We run sites where visitors pay to drive 1:14 construction machines in real sand, and we repair the fleet on our own benches.
We need a radio-controlled hydraulic tracked dumper with a swivelling skip.

1. It should look like a compact carrier at 1:14: a driver's place under a canopy, a seat that can face either way, and working lights front and rear.
2. With the skip lowered and straight ahead it must fit a case of 300 x 135 x 200 mm. Mass at most 2.5 kg, empty.
3. It carries 1 kg. It empties to the front and square to either side, tips to at least 60 degrees, and lifts a full load in at most 5 seconds. It must not fall over while emptying on level ground.
4. With a full load it drives at 0.08 m/s or more, turns on the spot and climbs a 15 degree ramp.
5. It works in damp sand and over small stones. Visitors handle it, so no sharp edges.
6. A loaded skip left raised may sink by at most 3 degrees a minute. Our mechanics need a way to secure it before they reach under it.
7. It runs on our packs: 11.1 V, 850 mAh, 70 x 30 x 20 mm, XT30 plug, changed without tools. It works with our six-channel 2.4 GHz radios, and stops if the signal is lost.
8. We stock hydraulic hose of 2.5 mm outside and 1.5 mm inside, good for 2 MPa. Nobody may be able to set a higher pressure.
9. Motors, bearings, seals and tracks must be replaceable with hand tools and a bench press, without welding.
10. We take 200 a year. Aim for less than 1,800 euros each, and at most 10,000 euros of one-off tooling.

---

**What a kilogram does to a small machine**

I allow 2.1 kg for the machine, so it weighs 3.1 kg loaded, or 30 N. On the 15 degree ramp the tracks must push 3.1 x 9.81 x sin 15 = 7.9 N. Turning on the spot takes more. With 103.5 mm of track on the ground, a gauge of 97 mm and a friction of 0.8, each side needs 0.8 x 30.4 x 103.5 / (4 x 97) = 6.5 N. Climbing and turning together take about 10 N a side.

Emptying is the other case. For a moment the whole load can hang at the lip, about 104 mm from the swivel axis.

**Fitting it into 300 mm**

The skip is about 157 mm long, and hood and cab need about 95 mm each. In a line they make 347 mm, which doesn't fit. Side by side behind the skip, hood left and seat right, they bring the machine to 272.6 mm.

The swivel axis lies 21 mm behind the front rollers, so a lowered load stays over the tracks. Battery, pump and tank sit at the back as ballast. Emptying forwards, the load pulls with 9.81 x 0.083 = 0.8 N m about the front rollers; the rest of the machine holds with about 1.6 N m. Sideways it is 0.44 against about 1 N m.

**Tracks and their drives**

Metal track would mean 54 links a side, or 21,600 links a year to make and pin. I choose moulded rubber and spend the tooling money there: it is the only piece with a mould of its own. Two endless aramid tapes in each track keep its pitch. A 26 N spring pushes the idler out, and pushing the idler in by 3.5 mm gives the track nearly 7 mm of slack.

Six rollers a side could all be fixed, but then one stone lifts the machine. The middle four sit in two rocking bogies, whose rollers can rise 3.5 mm before they meet the beam. Each roller runs on two 3 x 7 x 3 bearings and comes off with one bolt.

The gearmotor gives 0.14 N m at 155 rpm. Straight on the sprocket, at an effective radius of 14.6 mm, that is 9.6 N a side: too little. A 16 to 40 tooth stage raises it to about 0.33 N m, or 22.6 N, and leaves 62 rpm. At 92 mm a turn that is 0.095 m/s. Each gear shaft has two 5 x 8 x 2.5 bearings in a closed aluminium case.

**Turning the skip and getting oil to it**

The skip turns only 90 degrees each way, so I don't need a rotary oil joint with its seals. Two hoses pass up through a hollow spindle, in an acetal guide of 6.2 mm bore.

Spur gears would need a brake. A single-start worm on a 58-tooth brass wheel has a lead angle of 4.8 degrees and should hold by itself, as long as friction stays above tan 4.8° = 0.08; if it creeps when shaken, the worm must be thicker. With the load at the lip on the ramp, the drive needs about 0.3 N m; it is rated at 0.4. Limit switches open at 90 degrees, and hard stops follow 3 degrees later.

The two spindle bearings sit only 5.2 mm apart between their middles, because the skip must stay low. Four posts, 0.4 mm below the cradle, limit its tilt if they wear.

**Tipping**

There are 15.5 mm between cradle plate and skip floor, so a 12 mm cylinder has to lie flat. Its line then passes 25 mm from the hinge, the smaller lever of the two ends; at full stroke it is 39 mm. A 10 mm bore at 1.5 MPa pushes 118 N, which gives 2.9 N m. Load and skip need about 1 N m, so there is plenty left for seal friction and a load heaped at the rear.

At 60 degrees the skip's front slope, which rises at 27, would lie at only 33 degrees, and sand would hang there. A 44 mm stroke tips to 67 degrees and brings that slope to 40.

The pump has two 14-tooth gears, 2 mm wide, and moves 44 mm³ a turn. At 1,200 rpm it fills the cylinder's 3,460 mm³ in 3.9 s, before leakage; it may run at up to 1,670 rpm to make up for that. The relief ball closes a 1.5 mm hole, so 2 MPa lifts it against 3.5 N. The knob's collar seats in the block at that setting and can't go further. The valve rotor is ground to its own bore with 0.006 mm of play, as leakage there lets the skip sink. For work underneath, a stay props the skip at 55 degrees; a handle beside the skip swings it up.

**Metal for 200 a year**

Damp sand wears paint away, so frame and skip are stainless steel 304, mostly laser-cut and folded, with tabs that help to locate many of the welded pieces. Press tools would use up the tooling allowance. The skip is mostly 0.8 mm sheet and weighs about 0.28 kg; in 2 mm it would weigh more than twice as much and leave almost no slack in the mass limit. The front outriggers are boxes of 1 mm sheet. With all 30 N on one, its two side walls see 30 x 12.7 / (2 x 7.6² / 6) = 20 MPa at their weakest section; 304 yields at about 205.

The hood arches lengthwise and also bends down at its sides, which a brake can't fold, so its lid and shell are milled from aluminium. The parts of seat and console, the hood's latch and the document box are sintered in nylon, since seven small moulds would cost too much. Rollers and shafts are turned from 303, and the pump gears are hardened 420. Every edge that hands meet is to be tumbled, broken on a wheel or, where neither reaches, filed.

**Leads, hoses and the bench**

Travel takes 3 A, the pump 2 A, the swivel 0.3 A, and radio, valve servo and lights about 0.5 A: 5.8 A in all, behind a 10 A fuse and switch. The battery is held by a hook-and-loop strap under the hinged lid. The metal hood would screen the radio, so the antenna stands inside the seat's plastic pedestal. Pressure hoses have union nuts.

The frame is welded first, then gets its running gear and drives. The platform is built up separately with hood, seat, canopy, tank and pump, and lowered on. Swivel drive, cradle, cylinder and skip follow, and the tracks go on last. For service, a travel drive comes off outwards after the track, its hub cap, sprocket and two screws, once its plug under the hood is undone. The swivel motor pulls out of a socket in the worm, once its plug behind the swivel is undone.

**Check against the brief**

- Appearance: met, with canopy, a seat that turns 180 degrees, four spotlights and two rear lamps.
- Size: met, 272.6 x 122 x 180 mm over guard, axle bolts, the stay's handle and canopy; with the seat reversed its console reaches about as far as the handle. Half-turned, the console sticks out too far for the case, so the seat must face forward or back.
- Mass: 2.1 kg by estimate; to be weighed.
- Payload and tipping: lifting force and angles met by calculation, at 67 degrees and 90 degrees each way. Whether damp sand slides off a slope of 40 degrees is to be tested; it can stand at about 45, so if it hangs, the front slope must be flatter or the stroke longer. The skip holds only about half a litre level, so a kilogram of dry sand must be heaped.
- Lifting time: 3.9 s calculated; to be tested with leakage.
- Stability while emptying: holds by calculation; to be tested, first toward the heavier hood side.
- Speed, turning and ramp: enough force and speed by calculation; grip to be tested. There is no brake, so only gear drag holds the machine on a ramp. Whether it also stops there when the signal is lost must be tested with a full load; if it rolls, it needs speed controllers that hold a standing motor with current. That takes 7.9 x 0.0146 / 2 = 0.06 N m a side, of 0.33, and lasts only as long as the pack.
- Sand and stones: to be tested. The roller bearings are the most exposed, and must still be specified as stainless and rubber-sealed. The vented hood isn't rainproof, so the control board needs a protective coating.
- Edges: all are to be broken where hands reach, as most wouldn't be enough for visitors. The last are filed, at the cost of some bench time; to be checked by hand, first on the grille and the skip's lip.
- Sinking: I expect under 2 degrees a minute; to be tested. The stay secures the skip for work. It lies under the skip and has to be swung up while only the valve holds the load; without a hook the mechanic would have to reach under first, so a handle leads out 5 mm past the skip's side and turns up there. It passes 1.1 mm below the keels, and 1.7 mm in front of the platform at the swivel's hard stop. That meets the need to secure the skip before reaching under; how well fingers hold the handle is to be tested.
- Battery and radio: met for the battery's size, plug and change by hand; whether the existing packs can give 9.3 A, with all drives at their peak, is still to be asked. Pairing with the existing radios is to be tested. Without a signal the motors stop and the valve centres. With every drive at its rated load a pack lasts under 9 minutes.
- Pressure: not shown yet. The knob's seat stops it at the full 2 MPa, and a spring 0.1 mm too long adds 0.6 x 0.1 / 0.7 = 0.09 MPa. The setting must come down, with a shim under the collar that isn't in the model yet; each machine's setting to be tested on a gauge.
- Repair: met for seals, motors and most bearings. Rolling a track off over the pushed-in idler takes most of its slack, and is to be tested. Without a plug in its lead a new swivel motor would need soldering, so it has one, and spare motors must be stocked with theirs fitted. The bearings of the upper track wheels must be drawn off on the machine, which is to be tested; if they stick, their axle must be bolted in, not pressed. The pump motor is made to order, so spares must be stocked.
- Volume and price: not costed. Laser-cut sheet, sintered plastics and a mould for the track alone serve both limits; the milled hood works against the price. Quotes for the pieces and the mould must settle both before release.

I won't release the model that follows until it has stopped on the ramp without a signal.

design.py (build123d, millimetres) builds the pieces and their assembly, and ends with product, the parts list, where each made piece names the folder of its shop programs. Its other words: bodies: what moves as one, the first standing still; joins: how the copies of a body hold; joints: a tree, each at 0 in the pose drawn; stops: copies that meet at the end of a range; loops: pins that close a linkage; couples: gears, screws, belts and cables; followers: pushed along until they touch; springs: their two ends; cables: drawn only; order: each copy with the way it comes from, and how far; show: about six seconds of the product at work; carries: the load of its use; yearly: how many are made in a year; spec: the ratings, loads, sizes and flows of such a product; drives: what moves each axis; tools: tool points with their payload. Part 1 of 6:

FILE: design.py
"""Radio-controlled hydraulic tracked dumper, 1:14, with a swivelling skip."""

from functools import cache
from math import acos, asin, atan, atan2, cos, degrees, dist, hypot, pi, radians, sin, sqrt, tan

from build123d import *

# x = 0 lies on the swivel axis; the skip points to -x, the hood is on the left (-y), the cab on the right.
SIDES = (-1, 1)

# Stock and holes
THIN, SHEET, PLATE, THICK = 0.8, 1, 1.5, 2
BOX_W = 8  # of the outriggers and the cradle's arms, which are boxes of sheet
TAPPED = 1.6  # the thinnest sheet that carries an M1.6 thread; thinner sheet has a nut welded behind it
M16, M2, M25, M3, M4, M5 = 1.6, 2, 2.5, 3, 4, 5
CLEAR = {M16: 1.8, M2: 2.2, M25: 2.7, M3: 3.2}
FINE_PITCH = {3.5: 0.35, 11: 0.5}
PITCH = {M16: 0.35, M2: 0.4, M25: 0.45, M3: 0.5, M4: 0.7, M5: 0.8, **FINE_PITCH}
PILOT = {M16: 1.3, M2: 1.6}  # for screws that form their thread in plastic
MODULE, BACKLASH = 0.5, 0.05
LEAD_IN, BEARING_PRESS = 0.3, 0.006
TAB_L, TAB_PLAY = 3, 0.2  # a laser-cut slot is so much wider and longer than its tab

# Tracks
GAUGE, TRACK_W, BAND, PITCHES = 97, 22, 2.2, 54
LUG_H, LUG_L, LUG_WAVE = 2.3, 3.4, 1.1
GUIDE_H, GUIDE_L, GUIDE_Y = 2, 3.2, (2.4, 4.4)
WINDOW_L, WINDOW_W = 3.2, 4
TAPE_T, TAPE_W = 0.2, 7  # an endless aramid tape lies on the pitch line, each side of the windows

# Running gear
ROLLER_D, ROLLER_W, GROOVE_D, GROOVE_Y = 14, 16, 9.2, (2, 4.8)
AXLE_Z = LUG_H + BAND + ROLLER_D / 2
END_ROLLER_X = (-21, 82.5)
PIVOT_X, PIVOT_Z, BOGIE_ARMS, PIVOT_D = (7.5, 53.5), 19.5, (10, 13.5), 5
CHEEK_GAP, CHEEK_R, PIVOT_BORE, PIVOT_SLEEVE_D = 17, 3.5, 3.05, 3
SMALL_BEARING, BEARING_SHOULDER = (3, 7, 3), 6  # 683
WHEEL_SEAT, WHEEL_JOURNAL = (SMALL_BEARING[1] - BEARING_PRESS, SMALL_BEARING[2]), SMALL_BEARING[0] + BEARING_PRESS
SLEEVE_D, SLEEVE_COLLAR, BEARING_END_PLAY = SMALL_BEARING[0] - 0.02, 4, 0.05
SPROCKET_AT, SPROCKET_R, SPROCKET_TEETH, SPROCKET_T = (106.5, 26), 13.5, 12, 2.5
IDLER_AT, IDLER_D, IDLER_RIM, IDLER_HUB = (-54.5, 26), 24, 4, 7.2
IDLER_DISH, IDLER_WEB = (11, 20), 2
CARRIER_AT, CARRIER_D, CARRIER_Y, POST_T, CARRIER_PRESS = (29, 36), 12.6, 7.7, 4, 0.03
CARRIER_HUB, CARRIER_RING = (9.5, 2), (7.3, 5.3, 0.8)  # a snap ring SB 7 in its hub keeps each disc on its bearing
BAR_W, BAR_H, BAR_SPAN, BAR_RECESS, FORK_T = 7.7, 5.7, (13, 43.5), 1, 1.2
IDLER_RANGE, STOP_BOLT_X, STOP_SLEEVE_D = (-1, 3.5), -25.5, 3  # the track holds the idler off its outer stop
RECOIL = {"wire": 1, "outer": 5.6, "active_coils": 12, "free_length": 23.5, "fitted_length": 20}  # 26 N, and 52 N pushed in
SPRING_SEAT_T = 2

# Frame
BEAM_W, BEAM_H, BEAM_Z, BEAM_X = 10, 8, 26, (-29, 83.5)
BEAM_TOP, BEAM_BOTTOM = BEAM_Z + BEAM_H / 2, BEAM_Z - BEAM_H / 2
ANCHOR_X, ANCHOR_D, ANCHOR_WALL, SADDLE_X, COUPLING_T = 13, 4, 0.6, -21, 2
BEAM_RIB_Z = (25.4, 29)
BEAM_HOLES = [(STOP_BOLT_X, STOP_SLEEVE_D + 0.1), (ANCHOR_X, ANCHOR_D + 0.1)]
FRAME_Y, FRAME_Z, RAIL_W, RAIL_X = 31.5, (30, 42), 6, (-11.5, 77)
OUTRIGGER_Y, EYE_HALF = (19, 35.8), 3.8  # with its side play the track stays 0.7 clear of outrigger and lifting eye
RAIL_TIES_X, TIE_W, TIE_T = (6, 27, 50), 1.8, 0.7
FRAME_FRONT, FRAME_OUT, RAIL_IN = RAIL_X[0] - BOX_W, FRAME_Y + THICK, FRAME_Y - RAIL_W
TABLE_END, TABLE_Z, REAR_OUTRIGGER_X, CROSS_W = 44, 40.5, 79, 5
TABLE_TOP, PAN_SCREW_Z = TABLE_Z + THICK, FRAME_Z[0] + CROSS_W / 2
TUB_X, PAN_FLOOR, PAN_NOTCH = (67.5, 155.5), [(RAIL_X[1], 21.5), (147.5, 25)], (100, 118, 25.5)
UNDER_Z, UNDER_X, GUARD_LUG_T = 34.5, (126.5, 163), 2.5
REAR_SCREWS = [(160, y) for y in (-46, -23, 23, 46)]
FRONT_SCREW_AT, PAN_SCREWS_Y = (38, 56.5), (-4, 16)
DOUBLERS = {"Left doubler": [(12, -24.6), (21.5, -12.6), (30, -24.6)], "Right doubler": [(18, 24.9), (31.5, 4.5), (39, 4.5), (39, 24.9)]}
SUPPORTS, SUPPORT_D, POST_THREAD = [(21, -21.8), (21, -16.6), (33.5, 9), (24.5, 20.5)], 5, 5.5

# Travel drives: z runs outward from the frame plate, x from the sprocket's axis to the motor's
PINION_TEETH, WHEEL_TEETH, SPUR_Z = 16, 40, (2.3, 5.3)
MOTOR_OFFSET = MODULE * (PINION_TEETH + WHEEL_TEETH) / 2
CASE_R, CASE_NOSE, CASE_TAPER, CASE_Z, CASE_BOSS = 13, 20.3, 17.5, (2, 6.4), 13
CASE_SCREWS, CASE_SCREW_Z, CASE_TILT = [(11.5, side * 7.4) for side in SIDES], 4, 15
TRAVEL_MOTOR_D, TRAVEL_MOTOR_L, TRAVEL_MOTOR_HOLES, MOTOR_SHAFT, SHAFT_FLAT = 12, 30, 9, 3, 2.5
KEY_BORE = (MOTOR_SHAFT + 0.04, SHAFT_FLAT + 0.03)  # slides onto a motor's D shaft, whose flat drives it
SHAFT_CLEARANCE, COVER_BOSS, CASE_COUNTERBORE, MOTOR_PILOT, MOTOR_COUNTERSINK = 6.8, 6, 4, 4, 4.5
SHAFT_BEARING, SHAFT_BEARINGS_Z = (5, 8, 2.5), (-3, 9.5)  # MR85
SHAFT_JOURNAL, SHAFT_SEAT = SHAFT_BEARING[0] + BEARING_PRESS, SHAFT_BEARING[1] + 0.01  # the outer rings slide in, between two shoulders
CASE_SPIGOT, SPIGOT_H, SPIGOT_END, CASE_RECESS = (21.6, 23.57), 0.8, 9, (23.6, 1)  # centres the case on the cover, and is open toward the pinion
SHAFT_SHOULDER, COLLAR_BORE, SPROCKET_PILOT, SPROCKET_BORE = 6, SHAFT_BEARING[0] + 0.1, 3.8, (SHAFT_BEARING[0] + 0.04, M4 + 0.03)
SPROCKET_Z = GAUGE / 2 - FRAME_OUT - SPROCKET_T / 2
CAP_D, CAP_L, CAP_FLUTES, CAP_FLUTE, CAP_FLUTE_R, CAP_HOLE = 14.5, 9, 10, (4, 4), 8.4, 7.5

# Swivel: in the housing's frame the worm lies along x
SWIVEL_POSE, SWIVEL_RANGE, WORM_HEADING = -3, 90, -50
WORM_TEETH, WORM_D, WORM_L, WHEEL_Z = 58, 6, 8, (33.5, 37.5)
WORM_LEAD, WORM_Y, WORM_Z = pi * MODULE, (MODULE * WORM_TEETH + WORM_D) / 2, sum(WHEEL_Z) / 2
WORM_HELIX = degrees(atan(MODULE / WORM_D))
HOUSING_R, HOUSING_Z, NECK_D, NECK_TOP = 17.5, (30.5, TABLE_Z), 26, 46.4
TUBE_D, TUBE_X, CAVITY_R, CAVITY_TOP = 10, 14, 15.3, 38.8
COVER_SCREW_R, COVER_SCREW_ANGLES = 17.3, (-40, -88, -139, 141, 118)
SPINDLE_BEARING, BEARING_FLANGE = (15, 21, 4), (23, 0.8)  # F6702
SPINDLE_JOURNAL, SPINDLE_SEAT = SPINDLE_BEARING[0] + BEARING_PRESS, SPINDLE_BEARING[1] + 0.01  # the inner rings are pressed on; the outer ones slide in, and their flanges grip the neck
SPINDLE_BORE, SPINDLE_Z, WHEEL_SCREW_R, CRADLE_SCREW_R = 8, (37, 50), 5.75, 10.5
STOP_HEADING, STOP_R, STOP_HALF, STOP_SCREW_R, STOP_T = 37, 11.6, 3.4, 1.9, 2.5
SWIVEL_MOTOR, SWIVEL_GEARBOX_L, SWIVEL_BOSS, SWIVEL_SHAFT_L = (24, 12, 10), 9, (5, 1.2), 9  # N20; its solder tags stand 1.5 behind the can
MOTOR_BOX_L, MOTOR_BOX_W, MOTOR_POCKET = 29, 14, (25.9, 12.2, 10.1)
LEAD_SLOT, STOP_PIN = (3.2, 7), (2, 6)
BOX_SCREWS = [(TUBE_X + 27.45, WORM_Y + y) for y in (-4, 4)]
WORM_COLLAR, SNAP_RING, RING_GROOVE_W = (7.3, 9.7), (8.3, 6.3, 0.8), 0.9  # snap ring SB 8
# Two limit switches lie flat on the table; in a switch's frame its screws lie along x, and its plunger points to +y
LIMIT_HEADING, TRIP_R, SWIVEL_OVERRUN = 36, 16, 3  # they open at the ends of the range, and the hard stop lies so many degrees beyond
LIMIT_CASE, LIMIT_HOLES, LIMIT_BASE, LIMIT_LEAD_X = (13, 6.5, 4.4), 6.5, -1.5, 2
PLUNGER, PLUNGER_X, PLUNGER_FREE, PLUNGER_TRIP, PLUNGER_END = (1.7, 3.5), -4.3, 7.2, 6.4, 5.1  # where its tip stands free, switches, and bottoms
DIODES, DIODES_X = (10, 12, 3.2), 33.5
SWIVEL_PLUG, SWIVEL_PLUG_Y = (6, 4, 3), -3  # at the rear end of the diodes' sleeve

# Cradle and cylinder: in the cylinder's frame z runs from the base pin to the rod pin
CRADLE_Z, CRADLE_END, ARM_Y = SPINDLE_Z[1], 36, 26
HINGE_AT, HINGE_PIN_D, TIP_RANGE, FLAG_SCREW = (-86, 85), 4, 67.1, 5
CROSS_TUBE_AT, CROSS_TUBE_D, ARM_COLLAR_D, HINGE_BOSS_D = (-58.5, 68.5), 6, 9, 8.5
CRADLE_TOP, WALL_H, WALL_INSET = CRADLE_Z + PLATE, 7, 0.95  # the plates of the boxes stand out beyond their walls
ARM_TOE, ARM_HEEL, ARM_KNEE, ARM_NOSE_R = (-47, CRADLE_TOP), (-36, CRADLE_TOP + WALL_H + SHEET), (-40, 65), 3.9
REST_GAP, RAMP = 7, [(21.5, ARM_HEEL[1]), (CRADLE_END - PLATE, 64.2)]
TIE_EAR_AT, TIE_HOLE, TIED_HOSE_AT = (-58.7, 60.5), 2.4, (10.3, 58.5)
BASE_PIN_AT, ROD_PIN_AT, PIN_D = (-53, 60), (44, 60), 3
BASE_LUG_Y, ROD_LUG_Y, STAY_Y, STAY_AT, STAY_GAP = 4.5, 8.5, 15.5, (-51.5, 61.6), 3
STAY_SLEEVE_D, STAY_BORE = 2.5, 2.6
STAY_L, STAY_W, STAY_T = 40.7, 4.2, 2.5  # its tip lands in the catch with the skip at 55 degrees
STAY_HANDLE_D, STAY_HANDLE_BALL, STAY_HANDLE_AT = 2.5, 3.2, (25, 59.9, 16)  # its place along the stay, its reach from the cradle's middle, and its rise beside the skip
CATCH_SPAN, CATCH_W, CATCH_H, CATCH_BACK = (17, 26), 9, 3.2, 18.8  # along the slope; its pocket takes the tip 2.25 off centre, and its ears are square
SIDE_PLAY = 0.4  # between welded lugs and what sits in them
CLOSED = dist(BASE_PIN_AT, ROD_PIN_AT)
BARREL_D, BORE, ROD_D, STROKE = 12, 10, 5, 44
BARREL_Z, PISTON_Z, EYE_R = (17, 83), (20, 27.5), 3.5
GLAND_Z, GLAND_THREAD, GLAND_THREAD_Z, GLAND_HEAD, GLAND_FLATS = PISTON_Z[1] + STROKE, 11, 78, 2.5, 10
PORT_Z, PIPE_D, PIPE_WALL, PIPE_Y, PIPE_START = (13.5, GLAND_Z + 1.5), 2.4, 0.6, 8.8, 13.5
SEAL_LEAD = 15  # degrees, of the cone that leads the O-rings into the bore
BARREL_MOUTHS, MOUTH_ANGLE = (10.4, 11.2), 30  # the chamfers for the base's spigot and before the gland's thread
BANJO_SEAT_Y, PORT_BOSS_D, PORT_SEAT, BARREL_PORT = 5.5, 4, BARREL_D / 2 - 0.35, 1
UNION_THREAD, UNION_L, BARB_L, UNION_FLATS = 3.5, 2, 3, 4.5  # a hose fitting's thread, its barb, and the nut that squeezes the hose on it

# Skip
SKIP_W, SKIP_Z, SKIP_TOP, SKIP_X = 113, 67, 111, (-100.5, 57)
SKIP_KNEE, SKIP_SLOPE, SLOPE_L, RIM_FALL = -38, 27, 62, 2.8
PANEL_Y, RIB_BAND, RIB_BEVEL, LIP = 51.5, 5.5, 3.5, (6, 4)
REAR_HALF = [(18.5, SKIP_W / 2), (44, 47.5, 40), (54, 27.5, 10)]
REAR_WALL = [*REAR_HALF, (59, 0, 130), *[(x, -y, *r) for x, y, *r in REAR_HALF[::-1]]]
SKIP_TAB_L, SKIP_HEM = 4, 1  # the side frames and the rear wall hang so far below the floor
KEEL_Y = (ARM_Y - 0.5 - SHEET / 2, ARM_Y + BOX_W + 0.5 + TAPPED / 2)

# Platform and guard
DECK_X, DECK_Y, DECK_Z = (64.5, 167.5), 58.5, 60
DECK_UNDER, SKIRT_Z, SKIRT_NOTCH, SKIRT_BREAK, SKIRT_TAPER = DECK_Z - SHEET, 54, (119, 126), 159, 8
TAIL = [(DECK_X[1], DECK_UNDER), (DECK_X[1], 43.5), (164.5, UNDER_Z + SHEET), (156.2, UNDER_Z + SHEET)]
REAR_LAMP_Y, REAR_LAMP_Z, REAR_LAMP_SCREWS, REAR_LAMP_WINDOW, LENS_T = 46, 47.8, 15, (9, 3), 2.5
TAIL_T, STEP_X, STEP_Z, PLATFORM_EYE_Y = 1.2, (133.5, 149.5), 26.5, 29
LAMP_LEAD_AT, GROMMET_HOLE, SPOT_WINDOW = (123, 56.5), 5, (105, 13.8, 9, 5.4)  # the spotlights' plug passes the window
GUARD_D, GUARD_FOOT, GUARD_TOP, GUARD_END, GUARD_BARS_Z = 3, (36.5, 31), (21, 57), 157, (44.5, 37.5)
WING_ROOT_Z, WING_Y, WING_Z = 51.5, (38, 53.5), (38.5, 54)
GUARD_TAB_AT, GUARD_TAB_T, GUARD_SCREW_Y = (33.5, 56.5), 1.6, 41
GUARD_X = DECK_X[1] + GUARD_TAB_T + GUARD_D / 2
PEDALS, PEDAL_SCREW_X = [(86, 46, 180), (147, 22, 0)], 6

# Hood
HOOD_Y, HOOD_HALF, HOOD_X, HOOD_WALL, HOOD_CHAMFER = -24, 34.5, (65.5, 160), 3, 11
CROWN_X, CROWN_Z, CROWN_R = 50, 112, 420
SEAM_Y, SEAM, HINGES_X, HINGE_L, HOOD_RANGE = -18, 0.6, (88, 138), 12, 121
SIDE_PANEL = [(HOOD_X[0] + 0.5, DECK_Z), (123.5, DECK_Z), (113.5, 87.5, 4), (HOOD_X[0] + 0.5, 93)]
PANEL_FLUTES = [((80, 89), (88, 65)), ((90.5, 88), (97.5, 67)), ((101, 86.5), (106, 70))]
LATCH_AT, LATCH_HOLE, BADGE = (142.3, 66.5), 3, (29.2, 7.2)
FRONT_PLATE_SCREWS, SHELL_SCREWS_X = [(-14.5, 110.1), (9, 89.5), (9, 67.7)], (74, 121)
GRILLE_X, GRILLE_H, GRILLE_FACE = (160.5, 168), 37, (32.7, 34, 9)
GRILLE_SCREWS, MESH_T, MESH_X = [(y, z) for y in (-29.5, 29.5) for z in (5, 25)], 0.5, 165

# Cab
POST_D, POST_WALL, POST_BEND = 5, 0.8, 8
POST_X, POST_Y, INNER_FOOT_Y, ROOF_Z = (68.5, 163.5), (-2.5, 54.5), 15.5, 177.5
ROOF_BREAK, POST_KNEE, FRONT_JOG, REAR_JOG = 140, 156, (104, 122), (89, 111)
FOOT_TOP, FOOT_SCREW, HANDLE_D, HANDLES_Z = DECK_Z + SHEET, 4.5, 2.5, (146.5, 126.5)
ROOF_OUT, VISOR_Z, ROOF_TAIL, ROOF_BAR_D = 2, 166.5, 23, 2.4
BROW_R, BROW_LINES, BROW_LINE, FOOT_VENT = 5, (7, 5), (0.2, 0.3), 2.5  # lines scored inside the brow: on its bend, and behind it
SPOT_D, SPOT_L, SPOTS_Y, SPOT_SCREW_Z = 7.5, 9, (5.5, 46.5), 170
FRONT_SPOT_AT, REAR_SPOT_AT, REAR_SPOT_SCREW = (65.5, 162), (157, 157), 14.5
DOCUMENT_BOX_AT, DOCUMENT_SCREWS = (30, 105), [(-3.5, 4.5), (3.5, 4.5), (0, -4.5)]
SEAT_AT, SEAT_RANGE, CUSHION_Z, BACK_PIVOT, SEAT_HALF = (110.5, 36), 180, 28, (-15.5, 41), 14.5
SEAT_STOP_R, BACK_RANGE, HEEL_X, HEEL_Z, HEEL_HALF, HEEL_STOP_X = 6.5, (-32, 14), (-18.3, -16), 33, 10, -11.7  # the backrest's heel ends its recline
CORD_D, CORD_TOP, CORD_FOOT = 1.5, (-8, -21.5, 45.3), (-6, -12.5, 21.7)
BACK_SLEEVE_D, BACK_PLAY, WAVE_GAP = 3, 0.1, 0.6
EAR_T, CONSOLE_SCREWS, ARMREST_AT = 2, [(-5, 32.5), (1, 32.5)], (-15.5, 49)

# Power pack, tank and electrics
BLOCK_X, BLOCK_Y, BLOCK_Z = (78, 94), (-25, 22.5), (36, DECK_UNDER)
GALLERY_X, GALLERY_Z, MAIN_D, GALLERY_D, PORT_D, PORT_A_Z = 87.5, 47.5, 2.4, 2, 1.6, 38.8
VALVE_Y, VALVE_D, VALVE_RANGE, RELIEF_Y, RELIEF_SEAT, SPILL_Z = -14, 6, 45, -6.5, 50, 52.5
RELIEF_BOSS, KNOB_SEAL_BORE, VALVE_PLAY = (8.5, 4), (6, 3.5), 0.006  # the rotor is ground to its reamed bore
PUMP_Y, PUMP_TEETH, PUMP_W, PUMP_COVER_T = 9.5, 14, 2, 4
PUMP_BUSH, PUMP_KEY, PUMP_SPIGOT, PUMP_DOWEL, DOWEL_AT = (5, 3), (1, 1.8), (8, 0.8), (2, 6), (-10.8, 5)
PUMP_OFFSET, PUMP_SCREWS = MODULE * PUMP_TEETH / 2, [(y, z) for y in (-10.5, 10.5) for z in (-8.5, 8.5)]
BLOCK_SCREWS, TANK_SCREWS = [(81, -19), (81, 1.5)], [(122.5, -15), (122.5, 2)]
SERVO_X, SERVO_EAR_X, SERVO_SCREWS_Y = (52, 72.5), 68.5, (VALVE_Y - 8, VALVE_Y + 20)
BALL_D = 2.5
RELIEF_SPRING = {"wire": 0.35, "outer": 2.4, "active_coils": 10, "free_length": 10.3, "fitted_length": 8}  # 3.5 N lifts the ball at 2 MPa
TANK_X, TANK_HALF, TANK_Z, FILLER_AT = (126, 156), 26, (36.5, 56.5), (150.5, -20)
FILLER_D, FILLER_L, FILLER_LEAN, FILLER_CAP = 6, 33, 30, (9, 5)  # the neck leans out under the lid, clear of the electrics
TANK_PORTS = [(-22.5, GALLERY_Z), (RELIEF_Y, SPILL_Z), (22.5, 41.5)]  # return, relief, suction
BATTERY, BATTERY_X, TRAY_Y = (70, 20, 30), 68, -34
TRAY_SCREWS, TRAY_WALL, SWITCH_AT, SWITCH_TAB = [(142, -50), (152, -42)], (142, 85), (84, 99), 6.5
BOARD, BOARD_AT, BOARD_HOLES = (52, 30, 1.6), (119, -17, DECK_Z + 4.5), [(x, y) for x in (-23, 23) for y in (-12, 12)]
# Where the leads meet the control board, from its middle
BOARD_PLUGS = {"battery": (-13, -10.5), "switch": (13, -11), "pump": (-14.3, 11.2), "left": (-4.5, 11.2), "right": (4.5, 11.2), "radio": (14.5, 11), "swivel": (-22.5, 0), "spots": (23, 3), "tail": (22.5, -5.2)}
SWITCH_WIRE_PITCH, SWITCH_WIRE_HOLE, SWITCH_DEPTH, POWER_WIRE_D = 4.8, 1.5, 15, 2.3
LAMP_BOARD, LED_ROOM, SPACER = (19.5, 6.5, 1), (11.4, 4.6, 1.4), (4, 2.4)
BOSS_D, BOSS_SPIGOT = 4, 3
# The metal hood would screen the receiver, so its antenna stands on the deck, inside the seat's plastic pedestal
WHIP, WHIP_COLLAR, COAX_D, ANTENNA_R, ANTENNA_ANGLE, ANTENNA_SLOT = (1.4, 26), (2, 1.5), 1.13, 5.8, -90, 2.4
HOSE_D = 2.5


def beside(points, gap):
    """The open line that runs gap to the left of a line through (u, v) or (u, v, radius)."""
    ways = [Vector(b[0] - a[0], b[1] - a[1]).normalized() for a, b in zip(points, points[1:])]
    line = []
    for point, before, after in zip(points, ways[:1] + ways, ways + ways[-1:]):
        shift = Vector(-before.Y - after.Y, before.X + after.X) * (gap / (1 + before.dot(after)))
        radius = [r - gap if before.cross(after).Z > 0 else r + gap for r in point[2:]]
        line.append((point[0] + shift.X, point[1] + shift.Y, *radius))
    return line


def trimmed(line, first, last):
    """The line, so much shorter at its ends."""
    start, end = [tuple(Vector(a[:2]) + (Vector(b[:2]) - Vector(a[:2])).normalized() * cut)[:2] for a, b, cut in ((line[0], line[1], first), (line[-1], line[-2], last))]
    return [start, *line[1:-1], end]


def both_halves(points):
    """A half outline on +u, joined to its mirror image."""
    return [*points, *[(-u, v, *r) for u, v, *r in points[::-1] if u]]


def polar(radius, angle, centre=(0, 0)):
    return centre[0] + radius * cos(radians(angle)), centre[1] + radius * sin(radians(angle))


def cone_length(wide, narrow, angle):
    """Between two diameters, with the flank at this angle to the axis."""
    return (wide - narrow) / 2 / tan(radians(angle))


def at(point, z=(0, 0, 1), x=None):
    """A place: the piece's origin at point, its z and x axes along the given ways."""
    return Location(Plane(point, x_dir=x or ((0, 1, 0) if abs(z[0]) > 0.99 else Vector(0, 1, 0).cross(Vector(z)) if abs(z[1]) < 0.5 else (1, 0, 0)), z_dir=z))


def side_view(y=0):
    """The plane at y in which u is x and v is z; it faces -y."""
    return Plane.XZ.offset(-y)


def rounded(before, corner, after):
    """The corner itself, or start, middle and end of the arc that rounds it."""
    point = Vector(corner[:2])
    if len(corner) == 2:
        return [point]
    back, on = (Vector(before[:2]) - point).normalized(), (Vector(after[:2]) - point).normalized()
    half, radius = acos(back.dot(on)) / 2, corner[2]
    return [point + back * (radius / tan(half)), point + (back + on).normalized() * (radius / sin(half) - radius), point + on * (radius / tan(half))]


class Outline(BaseSketchObject):
    """A polygon through (u, v), or (u, v, radius) where the corner is rounded."""

    def __init__(self, points, mode=Mode.ADD):
        turning = sum(a[0] * b[1] - a[1] * b[0] for a, b in zip(points, [*points[1:], points[0]]))
        ring = list(points if turning > 0 else points[::-1])
        corners = [rounded(a, b, c) for a, b, c in zip(ring[-1:] + ring, ring, ring[1:] + ring[:1])]
        edges = []
        for corner, following in zip(corners, corners[1:] + corners[:1]):
            if len(corner) > 1:
                edges.append(Edge.make_three_point_arc(*corner))
            if (following[0] - corner[-1]).length > 1e-6:
                edges.append(Edge.make_line(corner[-1], following[0]))
        super().__init__(Face(Wire(edges)), mode=mode)


class Folded(Outline):
    """The section of a bent sheet that lies to the left of a line; the inside radius is one thickness unless a corner gives its own."""

    def __init__(self, points, thickness):
        line = list(points)
        for k, (a, b, c) in enumerate(zip(points, points[1:], points[2:]), 1):
            left = (b[0] - a[0]) * (c[1] - b[1]) > (b[1] - a[1]) * (c[0] - b[0])
            line[k] = b if len(b) > 2 else (*b, thickness * (2 if left else 1))
        super().__init__(line + beside(line, thickness)[::-1])


class Link(BaseSketchObject):
    """Two circles and the tangents between them."""

    def __init__(self, a, radius_a, b, radius_b):
        way, spread = degrees(atan2(b[1] - a[1], b[0] - a[0])), degrees(acos((radius_a - radius_b) / dist(a, b)))
        near, far = [polar(radius_a, way + turn, a) for turn in (spread, 180, -spread)], [polar(radius_b, way + turn, b) for turn in (-spread, 0, spread)]
        super().__init__(Face(Wire([Edge.make_three_point_arc(*near), Edge.make_line(near[-1], far[0]), Edge.make_three_point_arc(*far), Edge.make_line(far[-1], near[0])])))


class Tabs(BaseSketchObject):
    """Tabs that lie to the left of a line, at these distances along it; with play, their slots."""

    def __init__(self, line, places, depth, length=TAB_L, play=0, mode=Mode.ADD):
        start, end = [Vector(point[:2]) for point in line]
        frame = Plane(start, x_dir=end - start)
        super().__init__(Sketch([Face.make_rect(length + play, depth + play, frame.shift_origin(frame.from_local_coords((u, depth / 2)))) for u in places]), mode=mode)


class Teeth(BaseSketchObject):
    """An involute gear of 20 degrees with a tooth on +u."""

    def __init__(self, count, rotation=0):
        pitch = MODULE * count / 2
        base, root, tip = pitch * cos(radians(20)), pitch - 1.25 * MODULE, pitch + MODULE
        involute = lambda r: tan(acos(base / r)) - acos(base / r)
        half = lambda r: degrees((pi * MODULE / 2 - BACKLASH) / (2 * pitch) + involute(pitch) - involute(max(r, base)))
        radii, step, edges = (root, pitch - MODULE / 4, tip), 360 / count, []
        for angle in (k * step for k in range(count)):
            rise, fall = [polar(r, angle - half(r)) for r in radii], [polar(r, angle + half(r)) for r in radii[::-1]]
            edges += [Edge.make_three_point_arc(*rise), Edge.make_line(rise[-1], fall[0]), Edge.make_three_point_arc(*fall),
                      Edge.make_line(fall[-1], polar(root, angle + step - half(root)))]
        super().__init__(Face(Wire(edges)), rotation=rotation)


class Bore(BasePartObject):
    """Holes of diameter d from points along a way; a blind one ends in the drill's point."""

    def __init__(self, points, way, d, depth, blind=False):
        holes = []
        for point in points:
            hole = Solid.make_cylinder(d / 2, depth, Plane(point, z_dir=way))
            holes.append(hole.fuse(Solid.make_cone(d / 2, 0, 0.18 * d, Plane(point, z_dir=way).offset(depth))) if blind else hole)
        super().__init__(Part(holes), mode=Mode.SUBTRACT)


class Mouth(BasePartObject):
    """The lead-in of holes of diameter d that begin at points."""

    def __init__(self, points, way, d):
        super().__init__(Part([Solid.make_cone(d / 2 + LEAD_IN, d / 2 - LEAD_IN, 2 * LEAD_IN, Plane(point, z_dir=way)) for point in points]), mode=Mode.SUBTRACT)


class Block(BasePartObject):
    """A box between two x, two y and two z."""

    def __init__(self, xs, ys, zs, mode=Mode.ADD):
        spans = [sorted(span) for span in (xs, ys, zs)]
        super().__init__(Solid.make_box(*[b - a for a, b in spans], Plane([a for a, _ in spans])), mode=mode)


def flat(points, thickness, holes=()):
    """A flat plate about z = 0, with holes (u, v, d)."""
    with BuildPart() as part:
        with BuildSketch():
            Outline(points)
            for u, v, d in holes:
                with Locations((u, v)):
                    Circle(d / 2, mode=Mode.SUBTRACT)
        extrude(amount=thickness / 2, both=True)
    return part.part


def turned(profile):
    """A round piece about z from its half section, as (diameter, z) or (diameter, z, radius)."""
    with BuildPart() as part:
        with BuildSketch(Plane.XZ):
            Outline([(d / 2, *rest) for d, *rest in profile])
        revolve(axis=Axis.Z)
    return part.part


def slots(plane, thickness, *tabs, **length):
    """The room for the tabs of a plate that lies about this plane."""
    with BuildPart() as room:
        with BuildSketch(plane):
            Tabs(*tabs, play=TAB_PLAY, **length)
        extrude(amount=(thickness + TAB_PLAY) / 2, both=True)
    return room.part


def tube(d, bore, length):
    return turned([(bore, 0), (d, 0), (d, length), (bore, length)])


def rod(d, length):
    return tube(d, 0, length)


def box_tube(w, h, wall, length):
    """Box section along z, w along x, with outer corners of one wall."""
    with BuildPart() as part:
        with BuildSketch():
            RectangleRounded(w, h, wall)
            Rectangle(w - 2 * wall, h - 2 * wall, mode=Mode.SUBTRACT)
        extrude(amount=length)
    return part.part


def bent_rod(points, radius, d, wall=0):
    """Rod or tube bent through points."""
    with BuildPart() as part:
        with BuildLine() as path:
            FilletPolyline(*points, radius=radius)
        with BuildSketch(Plane(points[0], z_dir=Vector(points[1]) - Vector(points[0]))):
            Circle(d / 2)
            if wall:
                Circle(d / 2 - wall, mode=Mode.SUBTRACT)
        sweep(path=path.wire())
    return part.part


# ---------------------------------------------------------------- Running gear

# The wheels that the track runs round, as (x, z, radius), counter-clockwise seen from the left
TRACK_WHEELS = [(*SPROCKET_AT, SPROCKET_R), (*CARRIER_AT, CARRIER_D / 2), (*IDLER_AT, IDLER_D / 2), *[(x, AXLE_Z, ROLLER_D / 2) for x in END_ROLLER_X]]


def track_line(out):
    """The closed line that lies out beyond the track's inner face, starting behind the sprocket."""
    leaves = [degrees(atan2(b[1] - a[1], b[0] - a[0]) - acos((a[2] - b[2]) / dist(a[:2], b[:2]))) % 360 for a, b in zip(TRACK_WHEELS, TRACK_WHEELS[1:] + TRACK_WHEELS[:1])]
    edges, end = [], None
    for (x, z, r), first, last in zip(TRACK_WHEELS + TRACK_WHEELS[:1], [0] + leaves, leaves + [360]):
        arc = [polar(r + out, angle, (x, z)) for angle in (first, (first + last) / 2, last)]
        edges += [Edge.make_line(end, arc[0])] if end else []
        edges.append(Edge.make_three_point_arc(*arc))
        end = arc[-1]
    return Wire(edges)


def track_stations(phase):
    """A place on the band's middle at each pitch: x along the track, z outward."""
    line = track_line(BAND / 2)
    spots = [(line.position_at(u), line.tangent_at(u)) for u in ((k + phase) / PITCHES for k in range(PITCHES))]
    return [at((p.X, 0, p.Y), (t.Y, 0, -t.X), (t.X, 0, t.Y)) for p, t in spots]


TAPES = [Pos(0, side * (WINDOW_W + TAPE_W) / 2, 0) for side in SIDES]


@cache
def track_tape():
    with BuildPart() as tape:
        with BuildSketch(Plane.XZ):
            add(Face(track_line((BAND + TAPE_T) / 2), [track_line((BAND - TAPE_T) / 2)]))
        extrude(amount=TAPE_W / 2, both=True)
    return tape.part


@cache
def make_track():
    edge, root = TRACK_W / 2, BAND / 2 - 0.5
    wave = [(-LUG_WAVE, -edge), (-LUG_WAVE, -4.8), (0, -2.4), (0, 2.4), (-LUG_WAVE, 4.8), (-LUG_WAVE, edge)]
    with BuildPart() as lug:
        for z, length in ((root, LUG_L + 0.4), (BAND / 2 + LUG_H, LUG_L - 0.9)):
            with BuildSketch(Plane.XY.offset(z)):
                Outline([(u + length / 2, v) for u, v in wave] + [(u - length / 2, v) for u, v in wave[::-1]])
        loft(ruled=True)
    with BuildPart() as guides:
        for y in (GUIDE_Y[1], -GUIDE_Y[0]):
            with BuildSketch(side_view(y)):
                Outline(both_halves([(GUIDE_L / 2, -root), (GUIDE_L / 2 - 0.8, -BAND / 2 - GUIDE_H)]))
        extrude(amount=GUIDE_Y[1] - GUIDE_Y[0])
    with BuildPart() as track:
        with BuildSketch(Plane.XZ):
            add(Face(track_line(BAND), [track_line(0)]))
        extrude(amount=edge, both=True)
        with Locations(*track_stations(0)):
            Box(WINDOW_L, WINDOW_W, 2 * BAND, mode=Mode.SUBTRACT)
        with Locations(*track_stations(0.5)):
            add(lug.part)
            add(guides.part)
        with Locations(*TAPES):
            add(track_tape(), mode=Mode.SUBTRACT)
    return track.part


def bearing_seat(end):
    """The half section of a wheel's bore, from its face at z = end in to the bearing's shoulder."""
    seat, width = WHEEL_SEAT
    return [(seat + 2 * LEAD_IN, end), (seat, end - LEAD_IN), (seat, end - width), (BEARING_SHOULDER, end - width)]


def make_roller():
    end = ROLLER_W / 2
    half = [(ROLLER_D, GROOVE_Y[0]), (GROOVE_D, GROOVE_Y[0]), (GROOVE_D, GROOVE_Y[1]), (ROLLER_D, GROOVE_Y[1]), (ROLLER_D, end - 0.9),
            (ROLLER_D - 1, end - 0.4), (10.5, end - 0.4), (9.7, end), *bearing_seat(end)]
    return turned(half + [(d, -z) for d, z in half[::-1]])


def bearing_sleeve(length, hub):
    """The bearings' inner rings slide onto its ends, and its collar stands between them."""
    end, collar = length / 2, hub / 2 - SMALL_BEARING[2] - BEARING_END_PLAY
    half = [(SLEEVE_COLLAR, collar), (SLEEVE_D, collar), (SLEEVE_D, end - LEAD_IN), (SLEEVE_D - LEAD_IN, end), (CLEAR[M16], end)]
    return turned(half + [(d, -z) for d, z in half[::-1]])


def make_axle_sleeve():
    return bearing_sleeve(CHEEK_GAP, ROLLER_W)


def make_idler_sleeve():
    return bearing_sleeve(BAR_W, IDLER_HUB)


def make_pivot_sleeve():
    return tube(PIVOT_SLEEVE_D, CLEAR[M16], CHEEK_GAP)


def make_stop_sleeve():
    return tube(STOP_SLEEVE_D, CLEAR[M16], BEAM_W)


def make_bogie_cheek():
    drop = AXLE_Z - PIVOT_Z
    centres = [(0, 0), (-BOGIE_ARMS[0], drop), (BOGIE_ARMS[1], drop)]
    with BuildPart() as cheek:
        with BuildSketch() as outline:
            Outline(centres)
            offset(amount=CHEEK_R)
            with Locations(((BOGIE_ARMS[1] - BOGIE_ARMS[0]) / 2, drop - CHEEK_R - 28.7)):
                Circle(30, mode=Mode.SUBTRACT)
            with Locations(*centres):
                Circle(CLEAR[M16] / 2, mode=Mode.SUBTRACT)
        extrude(amount=SHEET / 2, both=True)
    return cheek.part


@cache
def make_idler_blank():
    rim, hub = IDLER_RIM / 2, IDLER_HUB / 2
    half = [(IDLER_D, rim - 0.3), (IDLER_D - 0.6, rim), (10, rim), (10, hub), *bearing_seat(hub)]
    return turned(half + [(d, -z) for d, z in half[::-1]])


def make_idler():
    with BuildPart() as idler:
        add(make_idler_blank())
        for side in SIDES:
            with BuildSketch(Plane.XY.offset(side * IDLER_WEB / 2)):
                Circle(IDLER_DISH[1] / 2)
                Circle(IDLER_DISH[0] / 2, mode=Mode.SUBTRACT)
            extrude(amount=side * IDLER_RIM, mode=Mode.SUBTRACT)
    return idler.part


def make_idler_bar():
    """Its origin is the idler's axle; the stop bolt's sleeve runs in the slot."""
    bolt = STOP_BOLT_X - IDLER_AT[0]
    with BuildPart() as bar:
        Block(BAR_SPAN, (-BAR_H / 2, BAR_H / 2), (-BAR_W / 2, BAR_W / 2))
        with BuildSketch():
            with Locations((bolt - sum(IDLER_RANGE) / 2, 0)):
                SlotOverall(IDLER_RANGE[1] - IDLER_RANGE[0] + STOP_SLEEVE_D, STOP_SLEEVE_D + 0.3)
        extrude(amount=BAR_W, both=True, mode=Mode.SUBTRACT)
        with BuildSketch(Plane.XY.offset(BAR_W / 2), Plane.XY.offset(-BAR_W / 2)):
            with Locations((bolt - 6, 0)):
                SlotOverall(13.6, STOP_SLEEVE_D + 0.3)
        extrude(amount=BAR_RECESS, both=True, mode=Mode.SUBTRACT)
    return bar.part


def make_idler_fork():
    half = [(-4.5, 4.8, 2), (3, 4.8, 4), (10, BAR_H / 2, 4), (BAR_SPAN[0] + 4, BAR_H / 2)]
    return flat(half + [(u, -v, *r) for u, v, *r in half[::-1]], FORK_T, [(0, 0, CLEAR[M16])])


def coil(spring):
    return tube(spring["outer"], spring["outer"] - 2 * spring["wire"], spring["fitted_length"])


def make_recoil_spring():
    return coil(RECOIL)


def make_spring_seat():
    return flat(both_halves([(BAR_W / 2 - 0.2, -BAR_H / 2 + 0.2, 0.5), (BAR_W / 2 - 0.2, BAR_H / 2 - 0.2, 0.5)]), SPRING_SEAT_T)


CARRIER_GROOVE = (-BEARING_END_PLAY - RING_GROOVE_W, -BEARING_END_PLAY)


def make_carrier_disc():
    """Its bearing lies between the shoulder and a snap ring."""
    rim, face = SMALL_BEARING[2] - 0.4, SMALL_BEARING[2] + 0.5
    (hub, hub_l), (seat, width), (low, high) = CARRIER_HUB, WHEEL_SEAT, CARRIER_GROOVE
    return turned([(hub, -hub_l), (hub, 0), (CARRIER_D - 0.6, 0), (CARRIER_D, 0.3), (CARRIER_D, rim - 0.3), (CARRIER_D - 0.6, rim), (10.8, rim), (9, face), (BEARING_SHOULDER, face),
                   (BEARING_SHOULDER, width), (seat, width), (seat, high), (CARRIER_RING[0], high), (CARRIER_RING[0], low), (seat, low), (seat, LEAD_IN - hub_l), (seat + 2 * LEAD_IN, -hub_l)])


def make_carrier_axle():
    end, journal = CARRIER_Y + SMALL_BEARING[2], WHEEL_JOURNAL
    half = [(M4 + CARRIER_PRESS, CARRIER_Y - 0.2), (M4 - 0.37, CARRIER_Y), (journal, CARRIER_Y), (journal, end - LEAD_IN), (journal - 2 * LEAD_IN, end), (0, end)]
    return turned(half + [(d, -z) for d, z in half[::-1]])


@cache
def make_sprocket_blank():
    with BuildPart() as sprocket:
        with BuildSketch():
            Circle(SPROCKET_R)
            with PolarLocations(SPROCKET_R, SPROCKET_TEETH, start_angle=180):
                Outline([(-0.5, -1.25), (1, -1.05), (2.1, -0.6), (2.1, 0.6), (1, 1.05), (-0.5, 1.25)])
            with PolarLocations(9.8, 8):
                Circle(1.25, mode=Mode.SUBTRACT)
            Circle(SPROCKET_PILOT / 2, mode=Mode.SUBTRACT)
        extrude(amount=SPROCKET_T)
    return sprocket.part


def make_sprocket():
    with BuildPart() as sprocket:
        add(make_sprocket_blank())
        extrude(double_flat(*SPROCKET_BORE), SPROCKET_T, mode=Mode.SUBTRACT)
    return sprocket.part


COLLAR_Z = SHAFT_BEARINGS_Z[1] + SHAFT_BEARING[2]


def make_sprocket_collar():
    """The hub cap clamps the sprocket on it, and it on the bearing's inner ring."""
    return tube(SHAFT_SHOULDER, COLLAR_BORE, SPROCKET_Z - COLLAR_Z)


def double_flat(d, across):
    with BuildSketch() as sketch:
        Circle(d / 2)
        Rectangle(d + 1, across, mode=Mode.INTERSECT)
    return sketch.sketch_local


def single_flat(d, across):
    """A motor's D shaft, its flat toward +v."""
    with BuildSketch() as sketch:
        Circle(d / 2)
        with Locations((0, across - d)):
            Rectangle(d + 1, d, mode=Mode.INTERSECT)
    return sketch.sketch_local

@cache
def make_cap_blank():
    return turned([(0, CAP_HOLE), (M4, CAP_HOLE), (M4, 0), (CAP_D, 0), (CAP_D, CAP_L - 1), (CAP_D - 2, CAP_L), (5.5, CAP_L), (5.5, CAP_L - 0.4), (0, CAP_L - 0.4)])


def make_hub_cap():
    with BuildPart() as cap:
        add(make_cap_blank())
        with BuildSketch(Plane.XY.offset(CAP_L)):
            with PolarLocations(CAP_FLUTE_R, CAP_FLUTES):
                Circle(CAP_FLUTE[0] / 2)
        extrude(amount=-CAP_FLUTE[1], mode=Mode.SUBTRACT)
    return cap.part


# ---------------------------------------------------------------- Travel drives

def case_outline():
    (u, v), nose = polar(CASE_R, 90 - CASE_TAPER), CASE_R / cos(radians(CASE_TAPER)) - CASE_NOSE * tan(radians(CASE_TAPER))
    with BuildSketch() as sketch:
        Outline([(u, -v), (CASE_NOSE, -nose, 4), (CASE_NOSE, nose, 4), (u, v)])
        Circle(CASE_R)
    return sketch.sketch_local


GEAR_ROOM_Z = SPUR_Z[1] + 0.3  # its floor keeps the pinion on the flat of the motor's shaft


def make_gear_case():
    with BuildPart() as case:
        extrude(Plane.XY.offset(CASE_Z[0]) * case_outline(), CASE_Z[1] - CASE_Z[0])
        with BuildSketch(Plane.XY.offset(CASE_Z[1])):
            Circle(5.5)
        extrude(amount=CASE_BOSS - CASE_Z[1])
        with BuildSketch(Plane.XY.offset(CASE_Z[0])):  # room for the gears
            Circle(MODULE * WHEEL_TEETH / 2 + 1)
            with Locations((MOTOR_OFFSET, 0)):
                Circle(MODULE * PINION_TEETH / 2 + 1)
        extrude(amount=GEAR_ROOM_Z - CASE_Z[0], mode=Mode.SUBTRACT)
        Bore([(0, 0, CASE_Z[0])], (0, 0, 1), *CASE_RECESS)
        Bore([(0, 0, 0)], (0, 0, 1), SHAFT_SEAT, COLLAR_Z + BEARING_END_PLAY)
        Mouth([(0, 0, GEAR_ROOM_Z)], (0, 0, 1), SHAFT_SEAT)
        Bore([(0, 0, 0)], (0, 0, 1), SHAFT_CLEARANCE, CASE_BOSS)
        Bore([(x, y, CASE_Z[1]) for x, y in CASE_SCREWS], (0, 0, -1), CLEAR[M2], CASE_Z[1])
        Bore([(x, y, CASE_Z[1]) for x, y in CASE_SCREWS], (0, 0, -1), CASE_COUNTERBORE, CASE_Z[1] - CASE_SCREW_Z)
    return case.part


TRAVEL_MOTOR_SCREWS = [(MOTOR_OFFSET, side * TRAVEL_MOTOR_HOLES / 2) for side in SIDES]


def make_gear_cover():
    with BuildPart() as cover:
        extrude(case_outline(), CASE_Z[0])
        with BuildSketch():
            Circle(5.6)
        extrude(amount=-COVER_BOSS)
        with BuildSketch(Plane.XY.offset(CASE_Z[0])):
            Circle(CASE_SPIGOT[1] / 2)
            Circle(CASE_SPIGOT[0] / 2, mode=Mode.SUBTRACT)
            with Locations((SPIGOT_END + CASE_R, 0)):
                Rectangle(2 * CASE_R, 2 * CASE_R, mode=Mode.SUBTRACT)
        extrude(amount=SPIGOT_H)
        Bore([(0, 0, CASE_Z[0])], (0, 0, -1), SHAFT_SEAT, CASE_Z[0] - SHAFT_BEARINGS_Z[0])
        Mouth([(0, 0, CASE_Z[0])], (0, 0, -1), SHAFT_SEAT)
        Bore([(0, 0, CASE_Z[0])], (0, 0, -1), SHAFT_CLEARANCE, CASE_Z[0] - SHAFT_BEARINGS_Z[0] + 1)
        Bore([(MOTOR_OFFSET, 0, 0)], (0, 0, 1), MOTOR_PILOT, CASE_Z[0])
        Bore([(x, y, 0) for x, y in CASE_SCREWS], (0, 0, 1), CLEAR[M2], CASE_Z[0])
        with Locations(*[(x, y, CASE_Z[0]) for x, y in TRAVEL_MOTOR_SCREWS]):
            CounterSinkHole(CLEAR[M2] / 2, MOTOR_COUNTERSINK / 2, CASE_Z[0], counter_sink_angle=90)
    return cover.part


SHAFT_THREAD, FLATS_Z = (SPROCKET_Z + SPROCKET_T + 0.9, SPROCKET_Z + SPROCKET_T + 5.3), SPROCKET_Z - 0.2


@cache
def make_gear_shaft_blank():
    journal, tip, (low, high) = SHAFT_JOURNAL, MODULE * (WHEEL_TEETH + 2), SHAFT_BEARINGS_Z
    seat, neck = low + SHAFT_BEARING[2], SPROCKET_Z + SPROCKET_T - 0.2
    return turned([(0, low), (journal - 0.6, low), (journal, low + LEAD_IN), (journal, seat), (SHAFT_SHOULDER, seat), (SHAFT_SHOULDER, SPUR_Z[0]), (tip, SPUR_Z[0]), (tip, SPUR_Z[1]),
                   (SHAFT_SHOULDER, SPUR_Z[1]), (SHAFT_SHOULDER, high), (journal, high), (journal, neck), (3, neck), (3, SHAFT_THREAD[0]), (M4, SHAFT_THREAD[0]), (M4, SHAFT_THREAD[1] - 0.5), (3, SHAFT_THREAD[1]), (0, SHAFT_THREAD[1])])


def make_gear_shaft():
    with BuildPart() as shaft:
        add(make_gear_shaft_blank())
        with BuildSketch(Plane.XY.offset(SPUR_Z[0])):
            Circle(CASE_R)
            add(gear(WHEEL_TEETH), mode=Mode.SUBTRACT)
        extrude(amount=SPUR_Z[1] - SPUR_Z[0], mode=Mode.SUBTRACT)
        for side in SIDES:
            Block((-3, 3), (side * M4 / 2, side * 3), (FLATS_Z, SPROCKET_Z + SPROCKET_T), mode=Mode.SUBTRACT)
    return shaft.part


def gear(teeth):
    with BuildSketch() as sketch:
        Teeth(teeth)
    return sketch.sketch_local


def make_pinion_blank():
    return rod(MODULE * (PINION_TEETH + 2), SPUR_Z[1] - SPUR_Z[0])


def make_pinion():
    with BuildPart() as pinion:
        with BuildSketch():
            Teeth(PINION_TEETH)
            add(single_flat(*KEY_BORE), mode=Mode.SUBTRACT)
        extrude(amount=SPUR_Z[1] - SPUR_Z[0])
    return pinion.part


# ---------------------------------------------------------------- Frame

def make_beam():
    """Along z from its front end; x is the vehicle's y."""
    with BuildPart() as beam:
        add(box_tube(BEAM_W, BEAM_H, SHEET, BEAM_X[1] - BEAM_X[0]))
        for x, d in BEAM_HOLES:
            Bore([(-BEAM_W / 2, 0, x - BEAM_X[0])], (1, 0, 0), d, BEAM_W)
    return beam.part


def make_anchor_tube():
    return tube(ANCHOR_D, ANCHOR_D - 2 * ANCHOR_WALL, BEAM_W + 2)


def make_pivot_boss():
    return tube(PIVOT_D, PIVOT_BORE, CHEEK_GAP - 0.3)


def make_pivot_ear():
    return flat(both_halves([(4, -4, 2), (7.5, 3, 0.8), (7.5, 4.3)]), SHEET, [(0, 0, PIVOT_D + 0.15)])


def make_roller_bracket():
    """Its origin is the roller's axle; the web lies toward +x, under the beam."""
    top, out = BEAM_BOTTOM - AXLE_Z, CHEEK_GAP / 2 + SHEET
    with BuildPart() as bracket:
        with BuildSketch(Plane.YZ):
            Folded([(out, -CHEEK_R), (out, top), (-out, top), (-out, -CHEEK_R)], SHEET)
        extrude(amount=15, both=True)
        with BuildSketch(Plane.XZ):
            Outline([(-2, top), (-2, top - 3), (-CHEEK_R, 2, 3), (-CHEEK_R, -CHEEK_R, 3), (2, -CHEEK_R, 3), (10, top - 3), (10, top)])
            Circle(CLEAR[M16] / 2, mode=Mode.SUBTRACT)
        extrude(amount=out, both=True, mode=Mode.INTERSECT)
    return bracket.part


def beam_plate(notch):
    """It stands across the beam, on the roller bracket."""
    return flat(both_halves([*notch, (7.5, 0), (9, 2), (9, 10, 1), (6, 13, 1)]), SHEET, [(side * 7, v, 1.6) for side in SIDES for v in (5, 8)])


def make_beam_guard():
    return beam_plate([(BEAM_W / 2 + 0.15, BEAM_H), (BEAM_W / 2 + 0.15, 0)])


def make_beam_end():
    return beam_plate([])


def make_beam_rib():
    """On the beam's outer side; its notch sits on the anchor tube."""
    with BuildPart() as rib:
        with BuildSketch():
            Outline([(x, BEAM_RIB_Z[k]) for x, k in ((SADDLE_X + SHEET, 0), (BEAM_X[1] - 0.5, 0), (BEAM_X[1] - 0.5, 1), (SADDLE_X + SHEET, 1))])
            with Locations((ANCHOR_X, BEAM_Z - ANCHOR_D / 2)):
                SlotCenterToCenter(ANCHOR_D, ANCHOR_D + TAB_PLAY, rotation=90, mode=Mode.SUBTRACT)
        extrude(amount=SHEET / 2, both=True)
    return rib.part


def make_carrier_post():
    rise = CARRIER_AT[1] - BEAM_TOP
    return flat(both_halves([(7, -rise), (3.2, 3.8, 3.5)]), POST_T, [(0, 0, M4)])


def make_rail():
    return box_tube(RAIL_W, FRAME_Z[1] - FRAME_Z[0], SHEET, RAIL_X[1] - RAIL_X[0])


def make_cross_member():
    with BuildPart() as member:
        Box(CROSS_W, CROSS_W, 2 * RAIL_IN, align=(Align.CENTER, Align.CENTER, Align.MIN))
        Bore([(-CROSS_W / 2, 0, RAIL_IN + y) for y in PAN_SCREWS_Y], (1, 0, 0), CLEAR[M2], CROSS_W)
    return member.part


BEAM_IN = (GAUGE - BEAM_W) / 2


# The lines that the outriggers' straps follow, as (y, z), and for each the leg that has the tabs
FRONT_STRAP = [(BEAM_IN, BEAM_TOP), (OUTRIGGER_Y[1], 36), (OUTRIGGER_Y[1], FRAME_Z[1]), (OUTRIGGER_Y[0], FRAME_Z[1])]
OUTRIGGER_SOLE = [(OUTRIGGER_Y[0], FRAME_Z[1] - SHEET), (OUTRIGGER_Y[0], FRAME_Z[0]), (FRAME_OUT, FRAME_Z[0]), (BEAM_IN, BEAM_BOTTOM + 1)]
REAR_STRAP = [(BEAM_IN, BEAM_TOP), (38, 36), (FRAME_OUT, 36)]
FRONT_STRAP_TABS, SOLE_TABS, REAR_STRAP_TABS = (FRONT_STRAP[2:], [12.5]), (OUTRIGGER_SOLE[1:3], [6.5]), (REAR_STRAP[:2], [3])


def outrigger_cheek(outline, *notches):
    with BuildPart() as cheek:
        with BuildSketch():
            Outline(outline)
            for tabs in notches:
                Tabs(*tabs, SHEET, play=TAB_PLAY, mode=Mode.SUBTRACT)
        extrude(amount=SHEET / 2, both=True)
    return cheek.part


def tabbed_strip(line, width, tab_h, *tabs):
    """A folded strip about z = 0, with tabs on both edges."""
    with BuildPart() as strip:
        with BuildSketch():
            Folded(line, SHEET)
        extrude(amount=width / 2, both=True)
        with BuildSketch():
            for row in tabs:
                Tabs(*row, SHEET)
        extrude(amount=width / 2 + tab_h, both=True)
    return strip.part


def outrigger_strap(line, tabs):
    return tabbed_strip(line, BOX_W - 2 * SHEET, SHEET, tabs)


def make_front_outrigger():
    """One of the two cheeks of the box."""
    return outrigger_cheek(OUTRIGGER_SOLE[1:] + FRONT_STRAP, FRONT_STRAP_TABS, SOLE_TABS)


def make_front_strap():
    return outrigger_strap(FRONT_STRAP, FRONT_STRAP_TABS)


def make_outrigger_sole():
    return outrigger_strap(trimmed(OUTRIGGER_SOLE, 0.1, 0.8), SOLE_TABS)


def make_outrigger_rib():
    return flat([(FRAME_OUT - 2, FRAME_Z[0]), (FRAME_OUT, FRAME_Z[0], 1.2), (BEAM_IN, BEAM_BOTTOM + 1), (BEAM_IN, BEAM_BOTTOM), (37, BEAM_BOTTOM)], SHEET)


def make_rear_outrigger():
    """One of the two cheeks of the box, which is open below."""
    return outrigger_cheek([(FRAME_OUT, BEAM_BOTTOM + 0.5), (BEAM_IN, BEAM_BOTTOM + 0.5), *REAR_STRAP], REAR_STRAP_TABS)


def make_rear_strap():
    return outrigger_strap(REAR_STRAP, REAR_STRAP_TABS)


def make_front_plate():
    return flat(both_halves([(FRAME_OUT, FRAME_Z[0]), (FRAME_OUT, FRAME_Z[1], 1)]), PLATE)


def make_coupling_plate():
    return flat([(-5, -4, 1), (1, -4), (1, -5, 1), (6, -5, 2), (6, 5, 2), (1, 5, 1), (1, 4), (-5, 4, 1)], COUPLING_T, [(3.3, v, 2) for v in (-2, 2)])
